People want a flying toy that they can play with at once, indoors, with no transmitter and nothing to learn. They switch it on, toss it up and steer it with their hands: it climbs away from a hand held below it and slides away from a hand or wall beside it. It is a caged, hand-sensing toy UFO that hovers on rotors, for children from about eight years and for adults. It gets caught in bare hands, bumps into walls and ceilings, and falls on hard floors.

It should rest in a palm, look bright on a shop shelf and show its state by a light. It is a cheap product, so cost matters at every piece. It charges from any USB-A port by a lead in the box.

We are a toy maker that moulds its own plastics. Our toolroom makes plain two-part moulds, and moving slides are to be avoided. Assembly is by hand at benches, so soldering inside a finished housing is not acceptable.

| Need | Target or limit |
|---|---|
| Yearly volume | 200,000 |
| Size | within 125 mm diameter and 65 mm height |
| Mass in flight | 40 g at most |
| Hovering time | 6 minutes a charge |
| Charging | 5 V from USB-A, within 1 hour |
| Hand below | noticed from 250 mm |
| Hand beside | noticed from 50 mm |
| Finger safety | a 12 mm fingertip cannot pass any opening to the blades |
| Bump in flight | 20 N on the top or the side, no damage |
| Fall | 0.75 m onto a hard floor, still flies |

# The design

**What the craft has to lift and survive**

At the limit of 40 g the rotors must hold up 0.39 N, with enough to spare for climbing away from a hand. The 20 N bump fits a light craft at walking speed: 35 g at 1 m/s carries 0.018 J, and a shell that gives 1.75 mm stops it with a peak of 20 N. The fall is much harsher. From 0.75 m it lands at 3.8 m/s with about fifteen times that energy.

**Four small rotors or one large pair**

A coaxial pair 110 mm across would fit the size limit. Its ideal hovering power at 40 g is about 1.6 W, against 2.5 W for four rotors of 36 mm. But it needs reduction gears, and something to tilt the thrust before it can slide away from a hand. Four fixed propellers steer by motor speed alone, so I take them and pay with a larger cell. Neighbours turn opposite ways to cancel their torque.

The motors stand on a 45 mm square. The 36 mm blades alone would allow less; the hub sets the distance. Along each diagonal I need the board's corner at 18 mm from the centre, a cover screw at 23.6 mm, and then the motor pod from 27.6 mm. The tips reach 49.8 mm, with about 2 mm to the rim's bosses, which leads to a cage 110 mm across.

**Motor, propeller and cell**

I buy a brushed coreless motor, 6 mm by 15 mm, and press the propeller straight onto its 0.8 mm shaft. At 40,000 rpm the back-voltage is 40/62 of 3.7 V, or 2.4 V, so 1.2 ohm passes 1.1 A. At 0.57 mN m an ampere that makes 0.62 mN m, or about 0.58 after friction, and an estimated 16 gf. Four give 64 gf, about 1.8 times the 35 to 36 g of the pieces as drawn. Hovering takes about 30,000 rpm and 0.32 mN m, inside the 0.4 mN m rating. Full throttle is above that rating, so it is for short climbs only.

I expect 1.9 A in hover. Six minutes then uses 0.19 Ah, four fifths of a 240 mAh pouch cell; a 200 mAh cell would be 95% empty. The slide switch bears only 0.3 A, so it feeds the regulator and the gate drive, and the motor current goes past it. The controller must cut a jammed rotor within 0.2 s.

**Keeping fingers out and letting air through**

From the hub to the frame's rim is 36 mm. Two guard rings would leave gaps over 11 mm, too near a soft 12 mm fingertip. Three rings leave 9.2 mm at most. The cage above has five rings, and its widest gap is about 9.7 mm along the slope.

The shells part at 33 mm above the floor, level with the blades, so taking off the cage frees the propellers. The cage is a 1 mm dome cut into thin ribs, which bend easily, so each rib has a spine beneath. On the four ribs that cross at the crown it is 1.7 mm deep at its inner end, 0.35 mm half way, and 2.2 mm near the rim. I estimate a little under 30 MPa in the ribs at 20 N, in ABS that bears about 42 MPa.

**One receiver for five directions**

A receiver for each direction would make the sensing simple, but costs four more receivers and their wiring. I use five infrared lamps, pulsed in turn, and one 38 kHz receiver that looks down through the cup's floor. Four lamps look out under the rim to the front, rear, left and right, in black sleeves. With the front and rear ones alone, a hand at the left or right would go unseen until the craft had yawed almost 60 degrees. The fifth looks down through a black tube that keeps its light off the receiver.

The price is side range. Side echoes reach the receiver from beyond the edge of its view. The sleeves also narrow each beam to about 18 degrees either way. A hand 80 mm wide, 50 mm off on a diagonal, lies between two beams until the craft has yawed about 14 degrees.

**The stack in the hub**

The cell lies on a 0.5 mm plate of FR4 on the cup's 1.5 mm floor, between ribs 26.4 by 18 mm apart. The plate shields the pouch from the receiver, which a fall can drive upward. The 26 mm square board sits 6 mm above the cell, its corners reaching into the arms. A 6.5 mm foam pad fills that gap and gives way if the pouch swells. A second, 1 mm pad keeps the charge socket's edges off the pouch. With the board 1 mm lower its gap would be only 0.8 mm, and a pouch swollen by a tenth would squash it nearly flat. The gap is 1.8 mm, which less 0.75 mm of swelling leaves room for the pad; aged cells still have to be checked there. The board's height also sets that of spokes, rotors and cage, because the charging plug passes only 0.4 mm under a spoke. The socket's nose lies in a cradle in the wall, 0.15 mm clear; beyond that play the wall props a plug pushed sideways or down and relieves the solder, which still bears part of the leverage.

Two pointed pins locate the board, and hollow posts under the cover hold it on its seats. The cover also closes over the motors, so thrust cannot lift them out of their pods. A clear faceted dome on the cover spreads the board's lights; the blade tips stay about 4 mm clear of it.

**Making the pieces**

At 200,000 a year, a steel mould for each moulded piece makes sense. Frame, cage and cover are ABS, which takes vacuum-metallising under a blue-tinted lacquer; their bores are masked. The dome is clear polystyrene, the propellers are PA6 in two hands, and the sleeves are PP. To do without slides, the cage's windows are closed off where the two mould halves meet, and the windows that catch the sleeves are open below. The down tube is cut from soft extruded stock, the pads are die-cut, the control board is two-layer FR4, and the cell's shield is cut from plain FR4.

Motors, cell, lamps, receiver, switch, socket, eight 1.4 x 7 mm screws and the charging lead are bought.

**Wiring before housing**

Motor leads leave the can's lower end, rise through a slit in the pod and lie along the arm's floor. The side lamps' leads lie in grooves 1.3 mm wide in the spokes. All are soldered in a nest outside the frame that holds the parts as they will lie. The set then drops in as one piece, with funnels in the floor guiding the tube and receiver.

Next come the cover with its glued dome, four screws from below, the propellers, the cage on its pegs, and four more screws. A propeller can be changed after four screws. A motor costs more: all four propellers have to come off before the cover can, and its leads are unsoldered.

**Check against the brief**

- Yearly volume and price: not costed.
- Size: met, 110 mm by 57.5 mm.
- Mass: not shown yet. The pieces as drawn add up to 35 to 36 g of the 40 g allowed, without the board's components, the wiring and the lacquer; these and what the changes below add must still be summed. The lead does not fly.
- Hovering time: to be tested; 6 minutes needs 0.19 of 0.24 Ah as drawn. Current grows at least with the 1.5th power of weight, so at 40 g it would need about 0.23 Ah, and the changes must stay light.
- Charging: to be tested. At 0.29 A an empty cell takes at least 0.24/0.29 h, or 50 minutes; I expect about 45 after a normal flight.
- Hand below: to be tested; I expect about 300 mm.
- Hand beside: missed on the diagonals, where a hand goes unseen until the craft yaws about 14 degrees, so broader beams have to be worked out for lamps and sleeves. Front, rear, left and right are to be tested, and this is the weakest function for the reasons above.
- Finger safety: met with the rings unbent, 9.2 mm below and 9.7 mm above; a hard push that spreads the thin guard rings is to be tested. A small child's finger could still enter, so the age limit matters and must stand on the box.
- Bumps: to be tested, with the estimated stress below yield.
- Fall: to be tested, and doubtful. If stress rises with landing speed, 3.8 times the bump's stress is past yield in the ribs. They need a tougher plastic, such as polycarbonate, and a section worked out for the fall. On a flat landing the receiver's lens, 0.5 mm above the ground, also strikes the floor. The receiver then springs up on its legs into 0.7 mm of room under the cell's shield. Stopping its 0.3 g from 3.8 m/s bends the shield by about 0.2 mm. The load is greater if feet and arms give by more than 1.2 mm, so the pouch must be inspected after each drop trial.

The model that follows still lacks the ribs for the fall and the broader side beams, and each holds up its release. Next:

1. Work out the ribs' plastic and section, and the side beams, and redraw the pieces.
2. Work out mass and hovering current again.
3. Test falls, finger gaps and side sensing on the new pieces.

design.py (build123d, millimetres) builds the pieces and their assembly, and ends with product, the parts list, where each made piece names the folder of its shop programs. Its other words: bodies: what moves as one, the first standing still; joins: how the copies of a body hold; joints: a tree, each at 0 in the pose drawn; holds_by: the pair that keeps a setting, or hand, or load; stops: copies that meet at the end of a range; cables: drawn only; order: each copy with the way it comes from, and how far; show: about six seconds of the product at work; beside: lies by the product; in_place: wound, tied or threaded where it sits; yearly: how many are made in a year; spec: the ratings, loads, sizes and flows of such a product; drives: what moves each axis; balances: it walks, flies, swims or balances. Part 1 of 2:

FILE: design.py
"""Caged, hand-sensing UFO quadcopter with its charging lead."""
import functools
import math

from build123d import *


# ---- Whole craft
RADIUS = 55
HEIGHT = 57.5
WALL, DRAFT = 0.9, 1.5
PLAY = 0.2
SEAM_Z = 33  # the cage stands on the frame here
DECK_Z = 23  # the cover stands on the frame here
ROTOR_PITCH = 45
ARM = ROTOR_PITCH / math.sqrt(2)
DIAGONALS = (45, 135, 225, 315)
QUARTERS = (0, 90, 180, 270)
SENSED = (270, 90, 0, 180)  # the emitters at front, rear, left and right
BLADE_ANGLES = (30, 44, 113, 149)

# ---- Upper cage
CROWN_R = 86
CAGE_T = 1.0
CAGE_RINGS = ((11.3, 1.7), (19, 1.4), (27, 1.4), (36, 1.5), (46, 1.6))  # radius, width
CROWN_BOSS_R = 4.5
WIDE_RIB, NARROW_RIB = 3.2, 1.9
SPINE_W, CROWN_RING_R = 0.95, 2.8  # stiffeners under the ribs
SPINE_DEPTHS = ((0, 2), (28, 0.35), (53, 2.2))  # radius, depth
RING_SPINE_H = 1  # under the first ring, where the narrow ribs end
WINDOW_CORNER, WINDOW_EDGE = 0.6, 0.28
BAND_IN_R, BAND_Z, SHOULDER = 51.6, 35.5, 2.0
TABS, TAB_ANGLE = 8, 23
RIM_FIX_R = 53.3  # circle of the rim's screws and pegs
PEG_D, PEG_H, PEG_GAP = 1.2, 2.2, 6  # pairs of pegs locate the cage

# ---- Screws: thread-forming, 1.4 x 7, with two diameters of full thread in their bosses
SCREW_D, SCREW_L, SCREW_HEAD_D, SCREW_HEAD_H = 1.4, 7, 2.7, 1.16
PILOT_D, CLEAR_D, BOSS_D = 1.1, 1.6, 2.9
PILOT_STRAIGHT, LEAD_IN, TIP_ROOM = 3.1, 0.3, 0.55
RIM_SCREW_Z = 30.2
CORED_Z = RIM_SCREW_Z + SCREW_L + TIP_ROOM  # the rim's bosses are hollow up to the dome's wall
ARM_SCREW_R, BOSS_MEET_Z = 23.6, 20.7

# ---- Lower frame
RIM_IN_R, RIM_OUT_R, RIM_Z = 53, 54.2, 28.9
BOWL_R, BOWL_ARC = 8, 62  # the spokes curve up to the rim
GUARD_RINGS, GUARD_W = ((26.5, 1.1), (36, 1.8), (46, 1.8)), 1.1  # radius, depth; the outer two bear a catching finger
SPOKE_W, SPOKE_H, GROOVE_W = 3.3, 1.8, 1.3
KEEL_W, KEEL_H, KEEL_R = 1.2, 2, 44  # a keel blends each motor spoke into its pod
RIM_BOSS_D, RIM_BOSS_Z, RIM_BOSS_SLANT = 4.8, 25.9, 42
HUB_R, ARM_W, ARM_BLEND, ARM_Z = 16.8, 7.4, 8, 18
CUP_R, CUP_Z, CUP_EDGE = 16, 4.5, 1.2
FLOOR_T = 1.5  # the cup's floor is stiff, and carries the cell clear of the receiver in a fall
BED_PITCH, BED_L, BED_H, BED_T = 18.6, (3.4, 6), 4, 1.1  # ribs round the cell
CELL_PLAY, BED_LEAD = (1.4, 1), (0.55, 1.5)  # room for the largest pouch, and the ribs' lead-in
FLOOR_PLAY, FLOOR_LEAD = (0.3, 0.5), (0.6, 0.5)  # a side, round tube and receiver, and their funnels
FLARE_Z, FLARE_R = 11.5, 21.5
POD_D, POD_NOSE_Z, POD_SLIT, POD_STRAP = 8.4, 7.7, 1.8, 2.6
FOOT_D = 2.5
POD_RIBS, POD_RIB_W, POD_GRIP = 3, (0.55, 0.3), 0.1  # straight ribs grip the motor and spring the slit pod open
HOLDER_W, HOLDER_IN_R, HOLDER_Z = 7.4, 44.7, 29.1
WEB_R, CHEEK_FOOT_R = 41, 43.5  # a web as deep as the spoke carries each holder's cheeks
HOOD_IN_R, HOOD_Z = 52.5, 26.9
CHEEK_T = 1.1
CHEEK_WINDOW = (46.5, 49, 27)  # from, to, top
BAY_R, BAY_W, SILL_Z = 18.1, 5.0, 15.5  # windows of switch and socket
CRADLE_PLAY = 0.15  # a side, round the socket's nose
MARK_Z, MARK_ANGLE, MARK_SIZE, MARK_LINE, MARK_H = 13.7, 10, 2.2, 0.5, 0.15
POST_AT, POST_D, PIN_D, PIN_H, PIN_TIP = 11.2, 2.4, 1.1, 3, 0.8  # the board's seats and locating pins

# ---- Hub cover and light dome
COVER_Z, TURRET_R, TURRET_Z = 25.9, 15.8, 27.3
COLLAR_HOLE_D, PANEL_W, PANEL_H = 4.6, (6.4, 1.6), 0.4
POST_BORE = PIN_D + 2 * PLAY
DOME_R, DOME_H, DOME_T = 11.5, 8.5, 0.9
DOME_BALL = (DOME_R ** 2 + DOME_H ** 2) / (2 * DOME_H)
DOME_FLUTES, DOME_ROWS, DOME_RELIEF = 16, 6, 0.2
DOME_FLANGE_R, DOME_PLAY = 12.8, 0.1  # the flange is solvent-glued under the cover

# ---- Motors (615 coreless) and propellers
MOTOR_D, MOTOR_L, MOTOR_Z = 6, 15, 12.5
MOTOR_TOP = MOTOR_Z + MOTOR_L
COLLAR_Z = MOTOR_TOP + 0.25
SHAFT_D, SHAFT_L = 0.8, 5
SHAFT_GRIP = 0.05
BLADE_Z, PROP_HUB_D, PROP_BELOW, PROP_ABOVE = 33.1, 3.8, 3.2, 2.4
SHANK_D, SHANK_L = 2.4, 1.5  # the hub runs on into the collar, to 0.5 above the motor's bush
BLADE_T, BLADE_EDGE = 0.7, 0.5  # the thinnest that the mould fills
BLADE = ((1, 2.2, 28), (3, 2.9, 28), (6, 4.7, 24), (10, 6.2, 19), (14, 6.4, 14), (16.4, 5.8, 11), (17.5, 4.4, 10), (18, 2.2, 10))  # radius, chord, pitch
CAMBER, TIP_GAP = 0.05, 2

# ---- Board and what hangs on it
BOARD_W, BOARD_T, BOARD_Z, BOARD_CORNER = 26, 0.8, 20, 1
BOARD_TOP = BOARD_Z + BOARD_T
LEAD_HOLE_D, CELL_HOLE_D, PIN_HOLE_D = 0.8, 1.0, 1.3
PIN_CORNERS = (45, 225)
EDGE_ROW = 11.6  # the wire holes stand along the board's edges
MOTOR_HOLE_AT = 8.4
LED_PITCH, EYE_PITCH, SWITCH_PITCH, SWITCH_LUG_PITCH = 2.54, 2.54, 2.0, 8.2
EYE_HOLE_D = 0.9
DOWN_AT = (-4.5, -11.4)  # beside the receiver's line of sight to the front
EMITTER_HOLES = (4.4, 6.4)
FLANK_HOLES = (7, 1.5)  # for the left and right emitters: out from the centre, and to each side
CELL_HOLE = (11.3, 6.1)
SWITCH_X, SWITCH_SIZE, SWITCH_TRAVEL, KNOB_W, KNOB_L = 10.9, (4.4, 8.6, 4.0), 2, 1.8, 4.6
JACK_X, JACK_SIZE, JACK_DROP = -14.5, (7, 4.6, 4.2), 2.6
NOSE_D, NOSE_L = 3.1, 2.5
JACK_LEGS = ((6.2, 0), (3, 1.9), (3, -1.9))  # from the body's front: the centre pin's leg and the sleeve's two
JACK_LEG, JACK_HOLE_D = (0.8, 0.3), 1.0
CELL_SIZE, CELL_TAPE, CELL_STEP = (25, 17, 7.5), 4.5, 3
WIRE_D, CELL_WIRE_D = 0.55, 1.2
SHIELD_T = 0.5  # a stiff plate keeps the receiver off the pouch in a fall
SHIELD_Z = CUP_Z + FLOOR_T
CELL_Z = SHIELD_Z + SHIELD_T
PAD_SIZE, PAD_CORNER = (12, 7, 6.5), 1  # free size, in a gap of 6; it leaves the cell room to swell
PAD_Z = BOARD_Z - PAD_SIZE[2]
SOCKET_PAD_SIZE, SOCKET_PAD_X = (6, 6, 1), -10  # free size, in a gap of 1.8; it keeps the socket's edges off a swollen pouch
SOCKET_PAD_Z = BOARD_Z - JACK_SIZE[2] - SOCKET_PAD_SIZE[2]

# ---- Infrared parts
LED_D, LED_FLANGE_D, LED_L = 3, 3.8, 5.2  # standard T-1 lamp
SLEEVE_D, SLEEVE_L, SLEEVE_R, SLEEVE_Z = 4.8, 9, 43.2, 25.5
LUG_D, LUG_AT = 1.3, 3.8
BARB_W, BARB_L = 5.9, 1.4  # two barbs catch in the windows of the holder's cheeks
LAMP_SEAT, LAMP_GRIP = 2.6, 0.1
TUBE_D, TUBE_Z, DOWN_LED_Z = 4.8, 1, 16.5
TUBE_BORE = 3  # the soft tube stretches over its lamp's flange and closes behind it, against the board
TUBE_L = BOARD_Z - TUBE_Z
EYE_SIZE, LENS_R, LENS_AT = (5, 6.95, 2.8), 2, 4.2  # Vishay Minicast package
EYE_BEND, EYE_SLEEVE_D = 2, 1.2  # from the package to the bend of its legs
EYE_ROOM = 0.7  # under the cell's shield: when the lens meets the ground, the receiver springs up on its legs
EYE_Y, EYE_Z = EDGE_ROW - EYE_BEND, SHIELD_Z - EYE_ROOM - EYE_SIZE[2]  # it lies under the cell; its lens hangs 4 below the cup and sees past it to all four sides
LEG, LED_LEG = 0.45, BOARD_TOP + 0.4 - DOWN_LED_Z

# ---- Charging lead: USB-A plug, 12 x 4.5 shell; barrel plug, 2.0 x 0.6
USB_SHELL, USB_BODY = (13, 12, 4.5), (12, 15.5, 7.6)
USB_TAPER, USB_RELIEF = 7.5, 7.5
USB_PANEL, USB_GROOVES, USB_GROOVE_PITCH = (8.5, 9, 0.3), 4, 2.2
USB_AT, USB_HEADING = (68, -12.6), 74
BARREL_D, BARREL_BORE, BARREL_L = 2.0, 0.6, 9
GRIP_D, GRIP_L, GRIP_GROOVES = 6.8, 18, (13.4, 15.6)
CORD_D, TIE_AT, TIE_T = 1.9, (79.2, 23, 3), 0.5
BARREL_AT, BARREL_HEADING = (82.9, -15, CORD_D + GRIP_D / 2), 93

UP = (Align.CENTER, Align.CENTER, Align.MIN)
DOWN = (Align.CENTER, Align.CENTER, Align.MAX)
SLOPE = math.tan(math.radians(DRAFT))


def polar(r, angle, z=0.0, across=0.0):
    """A point r out along that direction, and across to the left of it."""
    c, s = math.cos(math.radians(angle)), math.sin(math.radians(angle))
    return (r * c - across * s, r * s + across * c, z)


def spots(r, angles, z, across=(0,)):
    return [Location(polar(r, a, z, t), (0, 0, a)) for a in angles for t in across]


def downward(z):
    return Plane((0, 0, z), x_dir=(1, 0, 0), z_dir=(0, 0, -1))


def crown(r, under=0.0):
    """Height of the cage's dome at radius r, or of a sphere so much under it."""
    return HEIGHT - CROWN_R + math.sqrt((CROWN_R - under) ** 2 - r * r)


def corner_near(sketch, r, z):
    return sketch.vertices().sort_by_distance((r, z, 0))[0]


def post(d, z0, z1, draft=0.5):
    """A drafted round post that is d across at its free end z1."""
    root = d / 2 + abs(z1 - z0) * math.tan(math.radians(draft))
    return Solid.make_cone(root, d / 2, abs(z1 - z0), Plane((0, 0, z0), z_dir=(0, 0, z1 - z0)))


def pilot(d, z0, z1):
    """A hole from z0 to z1, with a lead-in at z0; a deep one tapers beyond its straight length."""
    way, beyond = math.copysign(1, z1 - z0), abs(z1 - z0) - PILOT_STRAIGHT
    end = [(d / 2, z0 + way * PILOT_STRAIGHT), (PILOT_D / 4, z1)] if beyond > 0 else [(d / 2, z1)]
    with BuildPart() as hole:
        with BuildSketch(Plane.XZ):
            Polygon((0, z0), (d / 2 + 0.2, z0), (d / 2, z0 + way * LEAD_IN), *end, (0, z1), align=None)
        revolve(axis=Axis.Z)
    return hole.part


def copies(shape, places):
    return [shape.moved(place) for place in places]


# ======================================================================== upper cage
def cage_shell():
    """The closed dome with its rim band, down to the seam."""
    with BuildPart() as shell:
        with BuildSketch(Plane.XZ) as section:
            with BuildLine():
                inner = RADIUS - CAGE_T - 0.1
                RadiusArc((0, HEIGHT), (RADIUS - 0.05, crown(RADIUS - 0.05)), CROWN_R)
                Polyline((RADIUS - 0.05, crown(RADIUS - 0.05)), (RADIUS, BAND_Z), (RADIUS - 0.05, SEAM_Z), (inner + 0.05, SEAM_Z), (inner - 0.05, crown(inner - 0.05, CAGE_T)))
                RadiusArc((inner - 0.05, crown(inner - 0.05, CAGE_T)), (0, HEIGHT - CAGE_T), CAGE_T - CROWN_R)
                Line((0, HEIGHT - CAGE_T), (0, HEIGHT))
            make_face()
            fillet(corner_near(section, RADIUS, crown(RADIUS)), SHOULDER)
        revolve(axis=Axis.Z)
    return shell.part


def cage_spine(start):
    """The stiffener under one rib, from radius start into the rim band; it is deepest where the rib bends most."""
    keel = Edge.make_three_point_arc(*((r, 0, crown(r, CAGE_T + depth)) for r, depth in SPINE_DEPTHS))
    end, under = RADIUS - CAGE_T + 0.3, CAGE_T - 0.2
    with BuildPart() as room:
        with BuildSketch(Plane.XZ):
            with BuildLine():
                RadiusArc((start, crown(start, under)), (end, crown(end, under)), CROWN_R - under)
                Polyline((end, crown(end, under)), (end, SEAM_Z), (start, SEAM_Z), (start, crown(start, under)))
            make_face()
        extrude(amount=SPINE_W, both=True)
    with BuildPart() as spine:
        with BuildSketch(Plane.YZ.offset(keel.arc_center.X)):
            with Locations((0, keel.arc_center.Z + keel.radius + 3)):
                Trapezoid(SPINE_W + 0.2, 3, 88, rotation=180, align=(Align.CENTER, Align.MIN))
        revolve(axis=Axis(keel.arc_center, (0, 1, 0)))
        add(room.part, mode=Mode.INTERSECT)
    return spine.part


def ring_spine(r, depth):
    """A stiffening ring under the dome."""
    top = crown(r, CAGE_T - 0.2)
    with BuildPart() as ring:
        with BuildSketch(Plane.XZ):
            with Locations((r, top)):
                Trapezoid(SPINE_W + 0.2, depth + 0.2, 88, rotation=180, align=(Align.CENTER, Align.MIN))
        revolve(axis=Axis.Z)
    return ring.part


def cage_boss():
    """A boss behind a tab, whose top ends inside the dome's wall."""
    wall = Plane((0, 0, crown(RIM_FIX_R) - 0.7), z_dir=(RIM_FIX_R, 0, crown(RIM_FIX_R) + CROWN_R - HEIGHT))
    return post(BOSS_D, crown(BAND_IN_R), SEAM_Z, 1).split(wall, Keep.BOTTOM)


@functools.cache
def make_cage():
    bands = zip([CROWN_BOSS_R] + [r + w / 2 for r, w in CAGE_RINGS], [r - w / 2 for r, w in CAGE_RINGS] + [BAND_IN_R])
    with BuildPart() as cage:
        add(cage_shell(), rotation=(0, 0, DIAGONALS[0]))
        # Windows between the rings and ribs; the narrow ribs begin at the first ring
        for k, (inner, outer) in enumerate(bands):
            with BuildSketch(downward(crown(inner) + 0.2)) as windows:
                Circle(outer + 0.1)
                Circle(inner, mode=Mode.SUBTRACT)
                for angle in DIAGONALS[:2]:
                    Rectangle(2 * RADIUS, WIDE_RIB - 0.1, rotation=angle, mode=Mode.SUBTRACT)
                for angle in QUARTERS[:2] if k else ():
                    Rectangle(2 * RADIUS, NARROW_RIB - 0.1, rotation=angle, mode=Mode.SUBTRACT)
                fillet(windows.vertices(), WINDOW_CORNER)
            extrude(amount=crown(inner) - crown(outer) + 2 * CAGE_T, taper=1, mode=Mode.SUBTRACT)
        chamfer([e for skin in cage.faces().filter_by(GeomType.SPHERE) for w in skin.wires() if w.bounding_box().size.X < RADIUS for e in w.edges()], WINDOW_EDGE)
        # Eight slots in the rim leave eight tabs
        with BuildSketch(Plane.XY.offset(SEAM_Z)):
            with PolarLocations(RADIUS - 3, TABS, start_angle=180 / TABS):
                Rectangle(10, 2 * RADIUS * math.sin(math.radians(360 / TABS - TAB_ANGLE) / 2))
        extrude(amount=BAND_Z - SEAM_Z, taper=3, mode=Mode.SUBTRACT)
        # Spines under the ribs, screw bosses behind the diagonal tabs, peg sockets behind the others
        screws, pegs = spots(RIM_FIX_R, DIAGONALS, 0), spots(RIM_FIX_R, QUARTERS, 0, (-PEG_GAP / 2, PEG_GAP / 2))
        add([ring_spine(CROWN_RING_R, SPINE_DEPTHS[0][1] + 0.2), ring_spine(CAGE_RINGS[0][0], RING_SPINE_H)]
            + copies(cage_spine(CROWN_RING_R), spots(0, DIAGONALS, 0)) + copies(cage_spine(CAGE_RINGS[0][0]), spots(0, QUARTERS, 0))
            + copies(cage_boss(), screws + pegs))
        add(copies(pilot(PILOT_D, SEAM_Z, CORED_Z), screws) + copies(pilot(PEG_D + PLAY, SEAM_Z, CORED_Z), pegs), mode=Mode.SUBTRACT)
        # A ring-shaped dimple round the gate at the crown
        with Locations((0, 0, HEIGHT + 0.3)):
            Torus(1.5, 0.5, mode=Mode.SUBTRACT)
    return cage.part


# ======================================================================== lower frame
def star(z0, z1, inset=0.0, edge=0.0):
    """The hub with its four arms, widest at z0 and drafted toward z1, whose rim is rounded by edge."""
    with BuildPart() as hub:
        with BuildSketch(downward(z0) if z1 < z0 else Plane.XY.offset(z0)) as plan:
            Circle(HUB_R - inset)
            for angle in DIAGONALS[:2]:
                SlotCenterToCenter(2 * ARM - 1, ARM_W - 2 * inset, rotation=angle)
            fillet([v for v in plan.vertices() if math.hypot(v.X, v.Y) < HUB_R + 1 and min(abs(v.X), abs(v.Y)) > 1], ARM_BLEND + inset)
        extrude(amount=abs(z1 - z0), taper=DRAFT)
        if edge:
            end = hub.faces().sort_by(Axis.Z)[0 if z1 < z0 else -1]
            fillet(end.edges(), edge)
    return hub.part


def hub_body(inset=0.0):
    """The battery cup flaring into the four arms; with inset, the room inside it."""
    floor, top = CUP_Z + FLOOR_T * inset / WALL, DECK_Z + inset
    with BuildPart() as hub:
        with BuildSketch(Plane.XZ) as section:
            knee = (CUP_R - inset + (FLARE_Z - CUP_Z) * SLOPE, FLARE_Z + 0.4 * inset)
            Polygon((0, floor), (CUP_R - inset, floor), knee, (FLARE_R - 0.45 * inset, ARM_Z + inset), (ARM + 5, ARM_Z + inset), (ARM + 5, top), (0, top), align=None)
            fillet(corner_near(section, CUP_R - inset, floor), max(CUP_EDGE - inset, 0.4))
        revolve(axis=Axis.Z)
        add(star(DECK_Z, CUP_Z - 1, inset), mode=Mode.INTERSECT)
    return hub.part


def pod():
    """A motor pod with its rounded nose and its foot."""
    waist = POD_D / 2 - (DECK_Z - MOTOR_Z) * math.tan(math.radians(1))
    with BuildPart() as body:
        with BuildSketch(Plane.XZ) as section:
            with BuildLine():
                Polyline((FOOT_D / 2 + 0.05, POD_NOSE_Z), (FOOT_D / 2 - 0.05, 0), (0, 0), (0, DECK_Z), (POD_D / 2, DECK_Z), (waist, MOTOR_Z))
                TangentArc((waist, MOTOR_Z), (FOOT_D / 2 + 0.05, POD_NOSE_Z), tangent=(waist - POD_D / 2, MOTOR_Z - DECK_Z))
            make_face()
            fillet(corner_near(section, FOOT_D / 2, 0), 0.7)
        revolve(axis=Axis.Z)
    return body.part


def pod_room():
    """The motor's seat, the room for its leads below it, and their slit toward the hub (-X)."""
    crest, bore, well = (MOTOR_D - POD_GRIP) / 2, (MOTOR_D + PLAY) / 2, MOTOR_D / 2 - 0.6
    with BuildPart() as rib:
        for z, r, width in ((MOTOR_Z, crest, POD_RIB_W[0]), (DECK_Z - 2, crest, POD_RIB_W[1]), (DECK_Z - 0.5, bore + 0.2, POD_RIB_W[1] - 0.05)):
            with BuildSketch(Plane((r, 0, z))):
                Rectangle(WALL, width, align=(Align.MIN, Align.CENTER))
        loft(ruled=True)
    with BuildPart() as room:
        with BuildSketch(Plane.XZ):
            Polygon((0, POD_NOSE_Z + 2), (well - 0.05, POD_NOSE_Z + 2), (well, MOTOR_Z), (bore, MOTOR_Z),
                    (bore + 0.12, DECK_Z - 0.4), (bore + 0.3, DECK_Z), (0, DECK_Z), align=None)
        revolve(axis=Axis.Z)
        with PolarLocations(0, POD_RIBS):
            add(rib.part, mode=Mode.SUBTRACT)
        with BuildSketch(downward(MOTOR_Z)):
            Circle(well - 0.15)
            Rectangle(POD_STRAP, POD_D, mode=Mode.SUBTRACT)
        extrude(amount=MOTOR_Z - POD_NOSE_Z, taper=0.5)
        with BuildSketch(downward(DECK_Z)):
            with Locations((-POD_D / 2 - 0.2, 0)):
                Rectangle(POD_D / 2 - POD_STRAP / 2 - 0.1, POD_SLIT + 0.2, align=(Align.MIN, Align.CENTER))
        extrude(amount=DECK_Z - POD_NOSE_Z, taper=0.5)
    return room.part


def spoke_section(face):
    """The solid section of a spoke on that plane, its top at the origin."""
    with BuildSketch(face) as section:
        Trapezoid(SPOKE_W, SPOKE_H, 86, rotation=180, align=(Align.CENTER, Align.MIN))
        fillet(section.vertices().group_by(Axis.Y)[0], 0.5)
    return section.sketch


def groove(start, end):
    with BuildPart() as cut:
        with BuildSketch(downward(DECK_Z)):
            with Locations(((start + end) / 2, 0)):
                SlotOverall(end - start, GROOVE_W)
        extrude(amount=SPOKE_H - WALL, taper=3)
    return cut.part


def motor_spoke():
    """From the pod out and up to the rim, with the boss of a rim screw; along +X."""
    bend, root, under = RIM_IN_R - BOWL_R, ARM + MOTOR_D / 2, DECK_Z - SPOKE_H
    with BuildPart() as keel:
        with BuildSketch(downward(under + 0.2)):
            with Locations((root, 0)):
                Rectangle(KEEL_R + 2 - root, KEEL_W, align=(Align.MIN, Align.CENTER))
        extrude(amount=KEEL_H + 0.5, taper=2)
        split(bisect_by=Plane((KEEL_R, 0, under), z_dir=(-KEEL_H, 0, KEEL_R - root)))
    with BuildPart() as spoke:
        add(keel.part)
        extrude(spoke_section(Plane((bend, 0, DECK_Z), x_dir=(0, 1, 0), z_dir=(1, 0, 0))), amount=ARM + MOTOR_D / 2 - 0.5 - bend)
        revolve(spoke_section(Plane((bend, 0, DECK_Z), x_dir=(0, 1, 0), z_dir=(1, 0, 0))), Axis((bend, 0, DECK_Z + BOWL_R), (0, -1, 0)), BOWL_ARC)
        with Locations((RIM_FIX_R, 0)):
            slant = Plane((0, 0, RIM_BOSS_Z), z_dir=(-math.sin(math.radians(RIM_BOSS_SLANT)), 0, math.cos(math.radians(RIM_BOSS_SLANT))))
            add(post(RIM_BOSS_D - 0.1, SEAM_Z, RIM_BOSS_Z - 3).split(slant, Keep.TOP))
        add(post(2 * (ARM + BLADE[-1][0] + TIP_GAP), SEAM_Z + 1, RIM_SCREW_Z + 0.8, DRAFT), mode=Mode.SUBTRACT)
    return spoke.part


def cheek_underside():
    """Side view of what lies under a holder's cheek, window included."""
    near, far, top = CHEEK_WINDOW
    with BuildSketch(Plane.XZ) as under:
        Polygon((near, DECK_Z), (near + 0.1, top), (far - 0.1, top), (far, DECK_Z + 0.3), (RADIUS + 1, HOOD_Z + 2.2), (RADIUS + 1, ARM_Z), (near, ARM_Z), align=None)
    return under.sketch


def sensor_spoke():
    """From the hub to a sensor holder: two cheeks on a web, and a hood under the rim; along +X."""
    end = SLEEVE_R + LUG_AT + SPOKE_W / 2
    with BuildPart() as cheeks:
        with BuildSketch(Plane.XY.offset(DECK_Z)):
            with Locations([(CHEEK_FOOT_R - 1, side * (HOLDER_W - CHEEK_T) / 2) for side in (1, -1)]):
                Rectangle(RIM_IN_R + 1.6 - CHEEK_FOOT_R, CHEEK_T + 0.05, align=(Align.MIN, Align.CENTER))
        extrude(amount=HOLDER_Z - DECK_Z, taper=0.6)
        split(bisect_by=Plane((CHEEK_FOOT_R, 0, DECK_Z), z_dir=(HOLDER_Z - DECK_Z, 0, CHEEK_FOOT_R - HOLDER_IN_R)))
        extrude(cheek_underside(), amount=HOLDER_W, both=True, mode=Mode.SUBTRACT)
    with BuildPart() as web:
        with BuildSketch(downward(DECK_Z)):
            near, half = CHEEK_WINDOW[0], HOLDER_W / 2 + 0.1
            Polygon((WEB_R, 0), (near, 0), (near, half), (CHEEK_FOOT_R - 0.2, half), (WEB_R, SPOKE_W / 2 - 0.6), align=None)
            mirror(about=Plane.XZ)
        extrude(amount=SPOKE_H, taper=2)
    with BuildPart() as spoke:
        extrude(spoke_section(Plane((HUB_R - WALL, 0, DECK_Z), x_dir=(0, 1, 0), z_dir=(1, 0, 0))), amount=end - HUB_R + WALL)
        add([web.part, cheeks.part])
        with BuildSketch(Plane.XZ):
            Polygon((HOOD_IN_R, HOOD_Z), (RIM_OUT_R, HOOD_Z), (RIM_OUT_R + 0.1, SEAM_Z), (HOOD_IN_R + 0.1, SEAM_Z), align=None)
        extrude(amount=HOLDER_W / 2 + 0.15, both=True)
        with Locations([(RIM_FIX_R, side * PEG_GAP / 2) for side in (1, -1)]):
            add(post(PEG_D, SEAM_Z, SEAM_Z + PEG_H - 0.3))
            with Locations((0, 0, SEAM_Z + PEG_H - 0.3)):
                Cone(PEG_D / 2, PEG_D / 2 - 0.2, 0.3, align=UP)
    return spoke.part


def switch_window():
    """Open to the top behind its bridge; along +X."""
    with BuildPart() as room:
        with BuildSketch(downward(DECK_Z)):
            with Locations((BOARD_W / 2, 0)):
                Rectangle(BAY_R - BOARD_W / 2, BAY_W + 0.2, align=(Align.MIN, Align.CENTER))
        extrude(amount=DECK_Z - SILL_Z, taper=1)
    return room.part


def socket_window():
    """The same window toward -X, narrowing to a cradle that takes the plug's side loads off the board."""
    r, axis = NOSE_D / 2 + CRADLE_PLAY, BOARD_Z - JACK_DROP
    with BuildPart() as room:
        with BuildSketch(Plane.YZ):
            with BuildLine():
                flank = [(r, axis), (r + 0.05, axis + r), (BAY_W / 2 - 0.1, DECK_Z - SPOKE_H), (BAY_W / 2, DECK_Z)]
                Polyline(*flank, *((-y, z) for y, z in flank[::-1]))
                ThreePointArc((-r, axis), (0, axis - r), (r, axis))
            make_face()
        extrude(amount=-BAY_R - 1)
        add(switch_window().rotate(Axis.Z, 180), mode=Mode.INTERSECT)
    return room.part


def switch_marks():
    """A raised ring under the knob's off end (-Y) and a bar under its on end."""
    off, on = (Plane(polar(CUP_R, a, MARK_Z), x_dir=polar(1, a + 90), z_dir=polar(1, a)) for a in (-MARK_ANGLE, MARK_ANGLE))
    with BuildPart() as marks:
        with BuildSketch(off):
            Circle(MARK_SIZE / 2)
            Circle(MARK_SIZE / 2 - MARK_LINE, mode=Mode.SUBTRACT)
        with BuildSketch(on):
            Rectangle(MARK_LINE, MARK_SIZE)
        extrude(amount=HUB_R - CUP_R - (DECK_Z - MARK_Z) * SLOPE + MARK_H)
    return marks.part


def bay_plan(face):
    with BuildSketch(face) as plan:
        with Locations((HUB_R - WALL, 0), (WALL - HUB_R - (BAY_R + 1 - HUB_R + WALL), 0)):
            Rectangle(BAY_R + 1 - HUB_R + WALL, BAY_W + 2.2, align=(Align.MIN, Align.CENTER))
        fillet([v for v in plan.vertices() if abs(v.X) > BAY_R], 1)
    return plan.sketch


def spoke_cuts():
    """The grooves along the eight spokes, and the holes for the sleeves' lugs."""
    return (copies(groove(HUB_R - 3, WEB_R - 1), spots(0, QUARTERS, 0))
            + copies(groove(WEB_R - 1, HOLDER_IN_R), spots(0, DIAGONALS, 0))
            + copies(pilot(LUG_D + PLAY, DECK_Z, DECK_Z - SPOKE_H), spots(SLEEVE_R + LUG_AT, QUARTERS, 0)))


def rim_screw_holes():
    """Counterbored from below."""
    hole = post(SCREW_HEAD_D + PLAY, DECK_Z - 1, RIM_SCREW_Z) + post(CLEAR_D, RIM_SCREW_Z, SEAM_Z)
    return copies(hole, spots(RIM_FIX_R, DIAGONALS, 0))


def floor_holes():
    """The tube's round hole and the receiver's oblong one, each under a funnel that ends at the cup's wall."""
    (wide, deep), bore = FLOOR_LEAD, TUBE_D / 2 + FLOOR_PLAY[0]
    width, length = 2 * EYE_PITCH + LEG + 2 * FLOOR_PLAY[1], EYE_SIZE[1] + EYE_BEND + 2 * FLOOR_PLAY[1]
    stations = ((CUP_Z, 0), (SHIELD_Z - deep, 0.01), (SHIELD_Z, wide), (SHIELD_Z + 1, wide + SLOPE))
    with BuildPart() as tube:
        with BuildSketch(Plane.XZ):
            Polygon((0, CUP_Z), *((bore + more, z) for z, more in stations), (0, SHIELD_Z + 1), align=None)
        revolve(axis=Axis.Z)
    with BuildPart() as holes:
        for z, more in stations:
            with BuildSketch(Plane((0, EDGE_ROW + FLOOR_PLAY[1] + 0.2 - length / 2, z))):
                RectangleRounded(width + 2 * more, length + 0.4 + 2 * more, 0.4 + more)
        loft(ruled=True)
        with Locations(DOWN_AT):
            add(tube.part)
        with Locations((0, 0, CUP_Z)):
            Cone(CUP_R - WALL - 0.05, CUP_R - WALL, 2 * WALL + 1, align=UP, mode=Mode.INTERSECT)
    return holes.part


def bed_rib(length):
    """A rib on the floor; the cell lies toward -X of it, and slides in down its sloping top."""
    with BuildPart() as rib:
        with BuildSketch():
            Rectangle(BED_T, length, align=(Align.MIN, Align.CENTER))
        extrude(amount=BED_H, taper=0.5)
        split(bisect_by=Plane((BED_LEAD[0], 0, BED_H), z_dir=(BED_LEAD[1], 0, -BED_LEAD[0])))
    return rib.part


@functools.cache
def make_frame():
    with BuildPart() as frame:
        add(hub_body())
        # Three guard rings and the rim
        with BuildSketch(Plane.XZ) as rings:
            for r, depth in GUARD_RINGS:
                with Locations((r, DECK_Z)):
                    Trapezoid(GUARD_W, depth, 88, rotation=180, align=(Align.CENTER, Align.MIN))
            Polygon((RIM_IN_R - 0.05, RIM_Z), (RIM_OUT_R - 0.2, RIM_Z), (RIM_OUT_R, SEAM_Z), (RIM_IN_R + 0.05, SEAM_Z), align=None)
            fillet([v for v in rings.vertices() if v.Y < DECK_Z - 0.1] + [corner_near(rings, RIM_OUT_R, RIM_Z)], 0.35)
        revolve(axis=Axis.Z)
        with Locations(spots(0, DIAGONALS, 0)):
            add(motor_spoke())
        with Locations(spots(0, QUARTERS, 0)):
            add(sensor_spoke())
        extrude(bay_plan(downward(DECK_Z)), amount=SPOKE_H - 0.2, taper=DRAFT)
        add(switch_marks())
        add(hub_body(WALL), mode=Mode.SUBTRACT)
        with Locations(spots(ARM, DIAGONALS, 0)):
            add(pod())
            add(pod_room(), mode=Mode.SUBTRACT)
        add([switch_window(), socket_window(), floor_holes()] + spoke_cuts() + rim_screw_holes(), mode=Mode.SUBTRACT)
        # Bosses in the arms, for the cover's screws
        with Locations(spots(ARM_SCREW_R, DIAGONALS, 0)):
            add(post(CLEAR_D + 2 * WALL, ARM_Z + WALL, BOSS_MEET_Z))
            with Locations((0, 0, ARM_Z)):
                Cylinder(CLEAR_D / 2, BOSS_MEET_Z - ARM_Z, align=UP, mode=Mode.SUBTRACT)
        # Four posts carry the board; two have a pointed pin, which finds its hole before the pad presses
        with Locations(spots(POST_AT * math.sqrt(2), DIAGONALS, 0)):
            add(post(POST_D, CUP_Z, BOARD_Z) & Pos(-POST_AT * math.sqrt(2), 0) * Rot(0, 0, 45) * hub_body(WALL / 2))
        with Locations(spots(POST_AT * math.sqrt(2), PIN_CORNERS, 0)):
            add(post(PIN_D - 0.05, BOARD_Z, BOARD_Z + PIN_H - PIN_TIP))
            with Locations((0, 0, BOARD_Z + PIN_H - PIN_TIP)):
                Cone((PIN_D - 0.05) / 2, 0.2, PIN_TIP, align=UP)
        # Ribs on the floor bed the cell
        with Locations(spots((CELL_SIZE[1] + CELL_PLAY[1]) / 2, QUARTERS[1::2], SHIELD_Z, (-BED_PITCH / 2, BED_PITCH / 2))):
            add(bed_rib(BED_L[0]))
        with Locations(spots((CELL_SIZE[0] + CELL_PLAY[0]) / 2, QUARTERS[0::2], SHIELD_Z)):
            add(bed_rib(BED_L[1]))
    return frame.part


# ======================================================================== hub cover and dome
def turret(inset=0.0):
    """The round crown of the cover; with inset, the room inside it."""
    with BuildPart() as body:
        with BuildSketch(Plane.XY.offset(DECK_Z)):
            Circle(TURRET_R - inset)
        extrude(amount=TURRET_Z - inset - DECK_Z, taper=DRAFT)
        fillet(body.edges().group_by(Axis.Z)[-1], 1.2 - inset)
    return body.part


def cover_post():
    """A post under the turret's rim, whose top is stepped to end inside the roofs of turret and arm; the hub lies toward -X."""
    with BuildPart() as body:
        add(post(POST_BORE + 2 * WALL, TURRET_Z - WALL / 2, BOARD_TOP))
        with BuildSketch(Plane((-POST_AT * math.sqrt(2), 0, COVER_Z - WALL / 2))):
            Circle(TURRET_R + POST_D)
            Circle(TURRET_R - WALL + 0.2, mode=Mode.SUBTRACT)
        extrude(amount=TURRET_Z - COVER_Z, mode=Mode.SUBTRACT)
    return body.part


@functools.cache
def make_cover():
    with BuildPart() as cover:
        add(star(DECK_Z, COVER_Z, edge=1.5))
        add(turret())
        # A tapering raised panel runs along each arm
        with BuildSketch(Plane.XY.offset(COVER_Z)):
            with Locations(spots(0, DIAGONALS, 0)):
                Polygon((TURRET_R - 2, -PANEL_W[0] / 2), (ARM - 2, -PANEL_W[1] / 2), (ARM - 2, PANEL_W[1] / 2), (TURRET_R - 2, PANEL_W[0] / 2), align=None)
        extrude(amount=PANEL_H, taper=40)
        extrude(bay_plan(Plane.XY.offset(DECK_Z)), amount=WALL, taper=DRAFT)
        add(star(DECK_Z, COVER_Z - WALL, WALL, edge=0.6), mode=Mode.SUBTRACT)
        add(turret(WALL), mode=Mode.SUBTRACT)
        # Collars close over the motors and keep them from lifting out
        with BuildSketch(Plane.XY.offset(DECK_Z)):
            with Locations(spots(ARM, DIAGONALS, 0)):
                Circle(POD_D / 2)
        extrude(amount=COLLAR_Z + WALL - DECK_Z, taper=DRAFT)
        fillet(cover.edges().group_by(Axis.Z)[-1], 0.8)
        with Locations(spots(ARM, DIAGONALS, 0)):
            add(post(MOTOR_D + 0.3, DECK_Z, COLLAR_Z, 1), mode=Mode.SUBTRACT)
            with Locations((0, 0, DECK_Z)):
                Cone(MOTOR_D / 2 + 0.45, MOTOR_D / 2, 0.5, align=UP, mode=Mode.SUBTRACT)
                Cylinder(COLLAR_HOLE_D / 2, MOTOR_L, align=UP, mode=Mode.SUBTRACT)
        with Locations(spots(ARM_SCREW_R, DIAGONALS, 0)):
            add(post(BOSS_D, COVER_Z - WALL / 2, BOSS_MEET_Z, 1))
            add(pilot(PILOT_D, BOSS_MEET_Z, ARM_Z + SCREW_L + TIP_ROOM), mode=Mode.SUBTRACT)
        # Hollow posts pass over the frame's pins and hold the board down on its seats
        with Locations(spots(POST_AT * math.sqrt(2), DIAGONALS, 0)):
            add(cover_post())
            add(post(POST_BORE - 0.1, BOARD_TOP, COVER_Z + PANEL_H - WALL), mode=Mode.SUBTRACT)
            with Locations((0, 0, BOARD_TOP)):
                Cone(POST_BORE / 2 + 0.2, POST_BORE / 2 - 0.1, LEAD_IN, align=UP, mode=Mode.SUBTRACT)
        with Locations((0, 0, TURRET_Z - WALL)):
            Cylinder(DOME_R + DOME_PLAY / 2, WALL, align=UP, mode=Mode.SUBTRACT)
            Cone(DOME_R + 0.3, DOME_R, 0.3, align=UP, mode=Mode.SUBTRACT)
    return cover.part


def dome_facets():
    """The diamond-cut cap, standing on z = 0."""
    sweep, count = math.asin(DOME_R / DOME_BALL), 2 * DOME_FLUTES

    def corner(row, k):
        tilt = sweep * (1 - row / (DOME_ROWS + 0.5))
        ball = DOME_BALL - DOME_RELIEF * ((row + k) % 2) * math.sin(tilt)
        z = DOME_H - DOME_BALL + ball * math.cos(tilt) if row else 0
        return polar((ball - 0.05) * math.sin(tilt), 360 * (k % count) / count, z)

    facets = [[corner(0, -k) for k in range(count)]]
    for k in range(count):
        facets.append([corner(DOME_ROWS, k), corner(DOME_ROWS, k + 1), (0, 0, DOME_H)])
        for row in range(DOME_ROWS):
            a, b, c, d = corner(row, k), corner(row, k + 1), corner(row + 1, k + 1), corner(row + 1, k)
            facets += [[a, b, d], [b, c, d]] if (row + k) % 2 == 0 else [[a, b, c], [a, c, d]]
    return Solid(Shell([Face(Wire.make_polygon(f)) for f in facets]))


def dome_room():
    ball = DOME_BALL - DOME_T - DOME_RELIEF
    with BuildPart() as room:
        with BuildSketch(Plane.XZ):
            with BuildLine():
                r = math.sqrt(ball ** 2 - (DOME_BALL - DOME_H) ** 2)
                Polyline((0, ball + DOME_H - DOME_BALL), (0, -WALL - DOME_T), (r + 0.1, -WALL - DOME_T), (r, 0))
                RadiusArc((r, 0), (0, ball + DOME_H - DOME_BALL), -ball)
            make_face()
        revolve(axis=Axis.Z)
    return room.part


@functools.cache
def make_dome():
    with BuildPart() as dome:
        add(dome_facets())
        Cylinder(DOME_R, WALL, align=DOWN)
        with Locations((0, 0, -WALL)):
            Cylinder(DOME_FLANGE_R, DOME_T, align=DOWN)
        add(dome_room(), mode=Mode.SUBTRACT)
    return dome.part


# ======================================================================== propellers
def blade_line(chord, pitch, lift=0.0, middle=None):
    """Trailing edge, middle and leading edge of a blade section's mean line, raised by lift."""
    y, z = chord / 2 * math.cos(math.radians(pitch)), chord / 2 * math.sin(math.radians(pitch))
    return (-y, -z + lift), (0, CAMBER * chord + (lift if middle is None else middle)), (y, z + lift)


@functools.cache
def make_propeller_ccw():
    """Turns anticlockwise seen from above; z = 0 is the blades' plane."""
    with BuildPart() as blade:
        for r, chord, pitch in BLADE:
            steep = 2 * math.cos(math.radians(pitch))
            back, belly = (blade_line(chord, pitch, way * BLADE_EDGE / steep, way * BLADE_T / steep) for way in (1, -1))
            with BuildSketch(Plane.YZ.offset(r)):
                with BuildLine():
                    ThreePointArc(*back)
                    Line(back[2], belly[2])
                    ThreePointArc(*belly[::-1])
                    Line(belly[0], back[0])
                make_face()
        loft()
    with BuildPart() as propeller:
        with BuildSketch(Plane.XZ) as hub:
            r, foot = PROP_HUB_D / 2, -PROP_BELOW - SHANK_L
            Polygon((0, foot), (SHANK_D / 2, foot), (r - 0.35, -PROP_BELOW), (r, -1), (r, 1), (r - 0.1, PROP_ABOVE), (0, PROP_ABOVE), align=None)
            fillet(corner_near(hub, r, PROP_ABOVE), 1)
        revolve(axis=Axis.Z)
        with PolarLocations(0, 2):
            add(blade.part)
        with Locations((0, 0, foot)):
            Cylinder((SHAFT_D - SHAFT_GRIP) / 2, MOTOR_TOP + SHAFT_L - BLADE_Z - foot, align=UP, mode=Mode.SUBTRACT)
            Cone(SHAFT_D / 2 + 0.25, (SHAFT_D - SHAFT_GRIP) / 2, 0.3, align=UP, mode=Mode.SUBTRACT)
    return propeller.part


@functools.cache
def make_propeller_cw():
    with BuildPart() as propeller:
        add(mirror(make_propeller_ccw(), Plane.XZ, mode=Mode.PRIVATE))
    return propeller.part


# ======================================================================== infrared sleeves, board, pad
@functools.cache
def make_side_sleeve():
    """Bore along +Z from the lamp's flange; the lug points to +X."""
    bore, mouth = (LED_D - LAMP_GRIP) / 2, LED_D / 2 + 0.06
    with BuildPart() as sleeve:
        with BuildSketch(Plane.XZ):
            r = SLEEVE_D / 2
            Polygon((bore + 0.2, 0), (r - 0.06, 0), (r, LUG_AT), (r - 0.08, SLEEVE_L), (mouth, SLEEVE_L), (bore, LAMP_SEAT), (bore, 0.3), align=None)
        revolve(axis=Axis.Z)
        with BuildSketch(Plane((mouth + 0.2, 0, LUG_AT), z_dir=(1, 0, 0))):
            Circle(LUG_D / 2 + 0.5)
        extrude(amount=SLEEVE_Z - DECK_Z - mouth - 0.2)
        with BuildSketch(Plane((SLEEVE_Z - DECK_Z, 0, LUG_AT), z_dir=(1, 0, 0))):
            Circle(LUG_D / 2)
        extrude(amount=SPOKE_H - 0.1)
        chamfer(sleeve.edges().group_by(Axis.X)[-1], 0.25)
        with BuildSketch(Plane.XY.offset(LUG_AT)):
            catch = SLEEVE_Z - CHEEK_WINDOW[2] + PLAY
            Polygon((catch, 1.7), (0.7, r - 0.5), (0.7, r - 0.2), (catch + 0.5, BARB_W / 2), (catch, BARB_W / 2), align=None)
            mirror(about=Plane.XZ)
        extrude(amount=BARB_L)
    return sleeve.part


@functools.cache
def make_down_tube():
    with BuildPart() as tube:
        with BuildSketch():
            Circle(TUBE_D / 2)
            Circle(TUBE_BORE / 2, mode=Mode.SUBTRACT)
        extrude(amount=TUBE_L)
    return tube.part


def motor_holes(angle):
    """The supply hole and the switched hole of the motor in that corner."""
    sx, sy = (math.copysign(1, v) for v in polar(1, angle)[:2])
    return [(sx * MOTOR_HOLE_AT, sy * EDGE_ROW), (sx * EDGE_ROW, sy * MOTOR_HOLE_AT)]


def emitter_holes(angle):
    """Front and rear at the board's edge; left and right between the foam pad and the switch or socket."""
    if angle in SENSED[2:]:
        return [polar(FLANK_HOLES[0], angle, 0, side * FLANK_HOLES[1])[:2] for side in (1, -1)]
    return [(x, math.copysign(EDGE_ROW, polar(1, angle)[1])) for x in EMITTER_HOLES]


DOWN_HOLES = [(DOWN_AT[0] + side * LED_PITCH / 2, DOWN_AT[1]) for side in (-1, 1)]
EYE_HOLES = [(k * EYE_PITCH, EDGE_ROW) for k in (-1, 0, 1)]
JACK_HOLES = [(JACK_X + x, y) for x, y in JACK_LEGS]
SWITCH_HOLES = [(SWITCH_X, k * SWITCH_PITCH) for k in (-1, 0, 1)]
SWITCH_LUG_HOLES = [(SWITCH_X, side * SWITCH_LUG_PITCH / 2) for side in (1, -1)]
CELL_HOLES = [(CELL_HOLE[0], side * CELL_HOLE[1]) for side in (1, -1)]
PIN_HOLES = [polar(POST_AT * math.sqrt(2), a)[:2] for a in PIN_CORNERS]


@functools.cache
def make_board():
    leads = [*DOWN_HOLES, *SWITCH_HOLES, *(h for a in DIAGONALS for h in motor_holes(a)), *(h for a in SENSED for h in emitter_holes(a))]
    with BuildPart() as board:
        with BuildSketch():
            RectangleRounded(BOARD_W, BOARD_W, BOARD_CORNER)
            for places, d in ((leads, LEAD_HOLE_D), (EYE_HOLES, EYE_HOLE_D), (JACK_HOLES, JACK_HOLE_D), (CELL_HOLES + SWITCH_LUG_HOLES, CELL_HOLE_D), (PIN_HOLES, PIN_HOLE_D)):
                with Locations(places):
                    Circle(d / 2, mode=Mode.SUBTRACT)
        extrude(amount=BOARD_T)
    return board.part


@functools.cache
def make_pad():
    with BuildPart() as pad:
        with BuildSketch():
            RectangleRounded(*PAD_SIZE[:2], PAD_CORNER)
        extrude(amount=PAD_SIZE[2])
    return pad.part


@functools.cache
def make_shield():
    """The stiff plate between cell and receiver, as large as the cell."""
    with BuildPart() as shield:
        with BuildSketch():
            RectangleRounded(*CELL_SIZE[:2], 2)
        extrude(amount=SHIELD_T)
    return shield.part


@functools.cache
def make_socket_pad():
    with BuildPart() as pad:
        with BuildSketch():
            RectangleRounded(*SOCKET_PAD_SIZE[:2], PAD_CORNER)
        extrude(amount=SOCKET_PAD_SIZE[2])
    return pad.part

# ======================================================================== bought parts
def make_motor_can():
    """Can, end cap, bushes and the fixed magnet inside the winding."""
    bore, r = SHAFT_D / 2 + 0.03, MOTOR_D / 2
    with BuildPart() as can:
        with BuildSketch(Plane.XZ):
            Polygon((0, 0), (r - 0.2, 0), (r, 0.2), (r, MOTOR_L - 0.2), (r - 0.2, MOTOR_L), (1.1, MOTOR_L), (1.1, MOTOR_L + 0.4), (bore, MOTOR_L + 0.4),
                    (bore, 3.6), (2.1, 3.6), (2.1, MOTOR_L - 1.2), (r - 0.3, MOTOR_L - 1.2), (r - 0.3, 2.2), (bore, 2.2), (bore, 1), (0, 1), align=None)
        revolve(axis=Axis.Z)
    return can.part


def make_motor_rotor():
    """Shaft, commutator disc and cup winding."""
    r = SHAFT_D / 2
    with BuildPart() as rotor:
        with BuildSketch(Plane.XZ):
            Polygon((0, 1.05), (r, 1.05), (r, 2.5), (2.55, 2.5), (2.55, MOTOR_L - 1.6), (2.25, MOTOR_L - 1.6), (2.25, 3.3), (1, 3.3), (1, 3.55), (r, 3.55),
                    (r, MOTOR_L + SHAFT_L - 0.1), (r - 0.1, MOTOR_L + SHAFT_L), (0, MOTOR_L + SHAFT_L), align=None)
        revolve(axis=Axis.Z)
    return rotor.part


def make_emitter():
    """A 3 mm lamp with cropped legs; its flange stands on z = 0."""
    with BuildPart() as lamp:
        Cylinder(LED_D / 2, LED_L, align=UP)
        fillet(lamp.edges().group_by(Axis.Z)[-1], LED_D / 2 - 0.05)
        Cylinder(LED_FLANGE_D / 2, 1, align=UP)
        with GridLocations(LED_PITCH, 1, 2, 1):
            Box(LEG, LEG, LED_LEG, align=DOWN)
    return lamp.part


def make_receiver():
    """The package lies on its face (z = 0) toward -Y, lens down; its three legs are bent up to the board, and sleeved."""
    width, length, thick = EYE_SIZE
    with BuildPart() as leg:
        with BuildSketch(Plane.YZ):
            with BuildLine():
                FilletPolyline((0, thick / 2), (EYE_BEND, thick / 2), (EYE_BEND, BOARD_TOP + 0.4 - EYE_Z), radius=0.8)
            trace(line_width=LEG)
        extrude(amount=LEG / 2, both=True)
        with Locations((0, EYE_BEND, BOARD_Z - EYE_Z)):
            Cylinder(EYE_SLEEVE_D / 2, BOARD_Z - CELL_Z - 1, align=DOWN)
    with BuildPart() as eye:
        Box(width, length, thick, align=(Align.CENTER, Align.MAX, Align.MIN))
        fillet(eye.edges().filter_by(Axis.Z).group_by(Axis.Y)[0], 0.4)
        with BuildSketch(Plane.YZ):
            with Locations((-LENS_AT - LENS_R, 0)):
                SlotOverall(LENS_AT + LENS_R - 0.2, 2 * LENS_R, align=(Align.MIN, Align.CENTER))
            split(bisect_by=Plane.XZ)
        revolve(axis=Axis.Y, revolution_arc=180)
        with GridLocations(EYE_PITCH, 1, 3, 1):
            add(leg.part)
    return eye.part


def make_switch_body():
    """Three terminals and two frame lugs; it hangs under z = 0, and the knob comes out toward +X."""
    x, y, z = SWITCH_SIZE
    with BuildPart() as body:
        Box(x, y, z, align=DOWN)
        with Locations((0, 0, -z / 2)):
            Box(2.1, 4.1 + SWITCH_TRAVEL - 0.1, KNOB_W + 0.5, mode=Mode.SUBTRACT)
            Box(x, KNOB_W + SWITCH_TRAVEL + 0.2, KNOB_W + 0.1, align=(Align.MIN, Align.CENTER, Align.CENTER), mode=Mode.SUBTRACT)
        with GridLocations(1, SWITCH_PITCH, 1, 3):
            Box(LEG, LEG, BOARD_T + 0.4, align=UP)
        with GridLocations(1, SWITCH_LUG_PITCH, 1, 2):
            Box(0.8, y - SWITCH_LUG_PITCH, BOARD_T + 0.4, align=UP)
    return body.part


def make_switch_knob():
    with BuildPart() as knob:
        Box(2, 4, KNOB_W + 0.4)
        Box(SWITCH_SIZE[0] / 2 + KNOB_L, KNOB_W, KNOB_W, align=(Align.MIN, Align.CENTER, Align.CENTER))
    return knob.part


def make_socket():
    """Takes the 2.0 x 0.6 barrel plug from -X; hangs under z = 0 on three through-hole legs, with its body's front at x = 0."""
    with BuildPart() as socket:
        Box(*JACK_SIZE, align=(Align.MIN, Align.CENTER, Align.MAX))
        with Locations(*JACK_LEGS):
            Box(*JACK_LEG, BOARD_T + 0.4, align=UP)
        mouth = Plane((-NOSE_L, 0, -JACK_DROP), z_dir=(1, 0, 0))
        with BuildSketch(mouth):
            Circle(NOSE_D / 2)
        extrude(amount=NOSE_L)
        with BuildSketch(mouth):
            Circle(BARREL_D / 2 + 0.1)
        extrude(amount=7, mode=Mode.SUBTRACT)
        with BuildSketch(mouth.offset(1.5)):
            Circle(BARREL_BORE / 2 - 0.03)
        extrude(amount=6)
    return socket.part


def make_cell():
    """A pouch cell; the protection board lies under tape at its thinner +X end."""
    x, y, z = CELL_SIZE
    with BuildPart() as cell:
        with BuildSketch():
            RectangleRounded(x, y, 2)
        extrude(amount=z)
        fillet(cell.edges().group_by(Axis.Z)[0] + cell.edges().group_by(Axis.Z)[-1], 1)
        with Locations((x / 2, 0, z)):
            Box(2 * CELL_TAPE, y, 2 * CELL_STEP, mode=Mode.SUBTRACT)
    return cell.part


def make_screw():
    with BuildPart() as screw:
        with BuildSketch(Plane.XZ):
            r, head = SCREW_D / 2, SCREW_HEAD_D / 2
            Polygon((0, -SCREW_L), (0.15, -SCREW_L), (r, 0.8 * SCREW_D - SCREW_L), (r, 0), (head, 0), (head, 0.67), (head - 0.4, SCREW_HEAD_H), (0, SCREW_HEAD_H), align=None)
        revolve(axis=Axis.Z)
        with Locations((0, 0, SCREW_HEAD_H)):
            for turn in (0, 90):
                Box(1.5, 0.35, 0.7, rotation=(0, 0, turn), align=DOWN, mode=Mode.SUBTRACT)
    return screw.part


def make_usb_body():
    """The moulded body runs from x = 0 toward +X, where the cord leaves."""
    length, width, height = USB_BODY
    with BuildPart() as body:
        with BuildSketch():
            Polygon((0, -width / 2), (length, -width / 2), (length + 2, 2 - width / 2), (length + USB_TAPER, -3.8), (length + USB_TAPER, 3.8), (length + 2, width / 2 - 2), (length, width / 2), (0, width / 2), align=None)
        extrude(amount=height / 2, both=True)
        fillet(body.edges(), 1)
        # A sunk panel in each face, and finger grooves down each side
        with BuildSketch(*(Plane.XY.offset(side * height / 2) for side in (1, -1))):
            with Locations((length / 2 + 1, 0)):
                RectangleRounded(*USB_PANEL[:2], 1)
        extrude(amount=USB_PANEL[2], both=True, mode=Mode.SUBTRACT)
        with Locations((length / 2, 0)):
            with GridLocations(USB_GROOVE_PITCH, width + 0.4, USB_GROOVES, 2):
                Cylinder(0.6, height, mode=Mode.SUBTRACT)
        with BuildSketch():
            start = length + USB_TAPER
            Polygon((start - 1, 0), (start + USB_RELIEF, 0), (start + USB_RELIEF, 2.2), (start - 1, 3.1), align=None)
            with Locations((start + 2.3, 3.1), (start + 4.9, 2.8)):
                Rectangle(0.9, 1.6, mode=Mode.SUBTRACT)
        revolve(axis=Axis.X)
    return body.part


def make_usb_shell():
    length, width, height = USB_SHELL
    with BuildPart() as shell:
        with BuildSketch(Plane.YZ):
            RectangleRounded(width, height, 0.4)
        extrude(amount=-length)
        with Locations((-length, 0, 0)):
            Box(2 * 9, width - 0.6, height - 0.6, mode=Mode.SUBTRACT)
        with Locations((6.2 - length, 0, 0)):
            with GridLocations(1, 6, 1, 2):
                Box(2, 2.5, height, mode=Mode.SUBTRACT)
        with Locations((-2.2, 0, height / 2)):
            with GridLocations(1, 2, 1, 2):
                Cylinder(0.45, 0.5, mode=Mode.SUBTRACT)
    return shell.part


def make_usb_tongue():
    length, width, height = USB_SHELL
    with BuildPart() as tongue:
        with Locations((9 - length, 0, 0.3 - height / 2)):
            Box(8.8, width - 0.6, 1.9, align=(Align.MAX, Align.CENTER, Align.MIN))
    return tongue.part


def make_barrel_body():
    with BuildPart() as body:
        with BuildSketch() as section:
            Polygon((0, 0), (GRIP_L, 0), (GRIP_L, 2.2), (GRIP_L - 3, GRIP_D / 2), (0, GRIP_D / 2), align=None)
            fillet([v for v in section.vertices() if v.Y > 1], 0.8)
            with Locations([(x, GRIP_D / 2) for x in GRIP_GROOVES]):
                Rectangle(0.8, 1.6, mode=Mode.SUBTRACT)
        revolve(axis=Axis.X)
    return body.part


def make_barrel_tip():
    with BuildPart() as tip:
        with BuildSketch(Plane.YZ):
            Circle(BARREL_D / 2)
            Circle(BARREL_BORE / 2, mode=Mode.SUBTRACT)
        extrude(amount=-BARREL_L)
        chamfer(tip.edges().group_by(Axis.X)[0].sort_by(SortBy.RADIUS)[-1], 0.25)
    return tip.part


def make_tie():
    """A twist tie round the four runs of the cord, which pass along Y."""
    with BuildPart() as tie:
        with BuildSketch(Plane.XZ):
            Circle(TIE_AT[2])
            Circle(TIE_AT[2] - TIE_T, mode=Mode.SUBTRACT)
        extrude(amount=0.8, both=True)
    return tie.part


# ======================================================================== assembly
def outward(r, angle, z):
    """Local +Z looks out along that direction, local +X down."""
    return Location(Plane(polar(r, angle, z), x_dir=(0, 0, -1), z_dir=polar(1, angle)))


if __name__ == "__main__":
    can, rotor, emitter, screw = make_motor_can(), make_motor_rotor(), make_emitter(), make_screw()
    props = [Location(polar(ARM, a, BLADE_Z), (0, 0, turn)) for a, turn in zip(DIAGONALS, BLADE_ANGLES)]
    usb = Location((*USB_AT, USB_BODY[2] / 2), (0, 0, USB_HEADING))
    barrel = Location(BARREL_AT, (0, 0, BARREL_HEADING))
    assembly = Compound(children=[
        Location() * make_frame(),  # Lower frame-1
        Location() * make_cage(),  # Upper cage-1
        Location() * make_cover(),  # Hub cover-1
        Location((0, 0, TURRET_Z)) * make_dome(),  # Light dome-1
        *[place * can for place in spots(ARM, DIAGONALS, MOTOR_Z)],  # Motor can
        *[place * rotor for place in spots(ARM, DIAGONALS, MOTOR_Z)],  # Motor rotor
        *[place * make_propeller_ccw() for place in props[0::2]],  # Propeller CCW
        *[place * make_propeller_cw() for place in props[1::2]],  # Propeller CW
        Location((0, 0, BOARD_Z)) * make_board(),  # Control board-1
        Location((0, 0, CELL_Z)) * make_cell(),  # Cell-1
        Location((0, 0, SHIELD_Z)) * make_shield(),  # Cell shield-1
        Location((0, 0, PAD_Z)) * make_pad(),  # Foam pad-1
        Location((SOCKET_PAD_X, 0, SOCKET_PAD_Z)) * make_socket_pad(),  # Socket pad-1
        Location((SWITCH_X, 0, BOARD_Z)) * make_switch_body(),  # Switch body-1
        Location((SWITCH_X, -SWITCH_TRAVEL / 2, BOARD_Z - SWITCH_SIZE[2] / 2)) * make_switch_knob(),  # Switch knob-1
        Location((JACK_X, 0, BOARD_Z)) * make_socket(),  # Charge socket-1
        *[outward(SLEEVE_R, a, SLEEVE_Z) * make_side_sleeve() for a in SENSED],  # Side sleeve
        *[outward(SLEEVE_R - 1, a, SLEEVE_Z) * Rot(0, 0, 90) * emitter for a in SENSED],  # IR emitter
        Location((*DOWN_AT, DOWN_LED_Z), (180, 0, 0)) * emitter,  # IR emitter-5
        Location((*DOWN_AT, TUBE_Z)) * make_down_tube(),  # Down tube-1
        Location((0, EYE_Y, EYE_Z)) * make_receiver(),  # IR receiver-1
        *[place * Rot(180, 0, 0) * screw for place in spots(ARM_SCREW_R, DIAGONALS, ARM_Z) + spots(RIM_FIX_R, DIAGONALS, RIM_SCREW_Z)],  # Screw
        usb * make_usb_body(),  # USB plug body-1
        usb * make_usb_shell(),  # USB plug shell-1
        usb * make_usb_tongue(),  # USB plug tongue-1
        barrel * make_barrel_body(),  # Barrel plug body-1
        barrel * make_barrel_tip(),  # Barrel plug tip-1
        Location(TIE_AT) * make_tie(),  # Twist tie-1
    ])


def wire(d, finish, points, first, last):
    """A cable through the points, leaving the first and reaching the last in those directions."""
    steps = [Vector(b) - Vector(a) for a, b in zip(points, points[1:])]
    ways = [first, *(tuple((a / a.length ** 2 + b / b.length ** 2).normalized()) for a, b in zip(steps, steps[1:])), last]
    return {"d": d, "finish": finish, "through": [["frame", list(p), list(w)] for p, w in zip(points, ways)]}


def motor_lead(angle, hole, colour):
    """From the motor's end cap up the pod's slit, along the arm's floor under the joint of its bosses, and into the board from below."""
    side = math.copysign(1, hole[1] * polar(1, angle)[0] - hole[0] * polar(1, angle)[1])
    turn, slit = 1.9, ARM - MOTOR_D / 2 - 0.5
    bend = [(slit + turn + c, MOTOR_Z - s, 0.4) for c, s, _ in (polar(turn, a) for a in range(0, 181, 45))]
    bed, aside, end = ARM_Z + WALL + 0.7, (EDGE_ROW - MOTOR_HOLE_AT) / math.sqrt(2), (EDGE_ROW + MOTOR_HOLE_AT) / math.sqrt(2)
    rise = [(slit - turn + c, bed - turn + s, 0.4) for c, s, _ in (polar(turn, a) for a in (0, 45))]
    dip = [(end + turn - c, BOARD_Z - 0.3 - s, aside) for c, s, _ in (polar(turn, a) for a in (90, 45))]
    way = [*bend, (slit, MOTOR_Z + 0.4, 0.4), *rise, (slit - 2.2, bed, 1.1), (ARM_SCREW_R, bed, 2.2), (ARM_SCREW_R - 3, bed - 0.3, aside), (end + 4, BOARD_Z - 1.7, aside), *dip]
    return wire(WIRE_D, f"{colour} plastic", [polar(r, angle, z, side * t) for r, z, t in way] + [(*hole, BOARD_Z)], (0, 0, -1), (0, 0, 1))
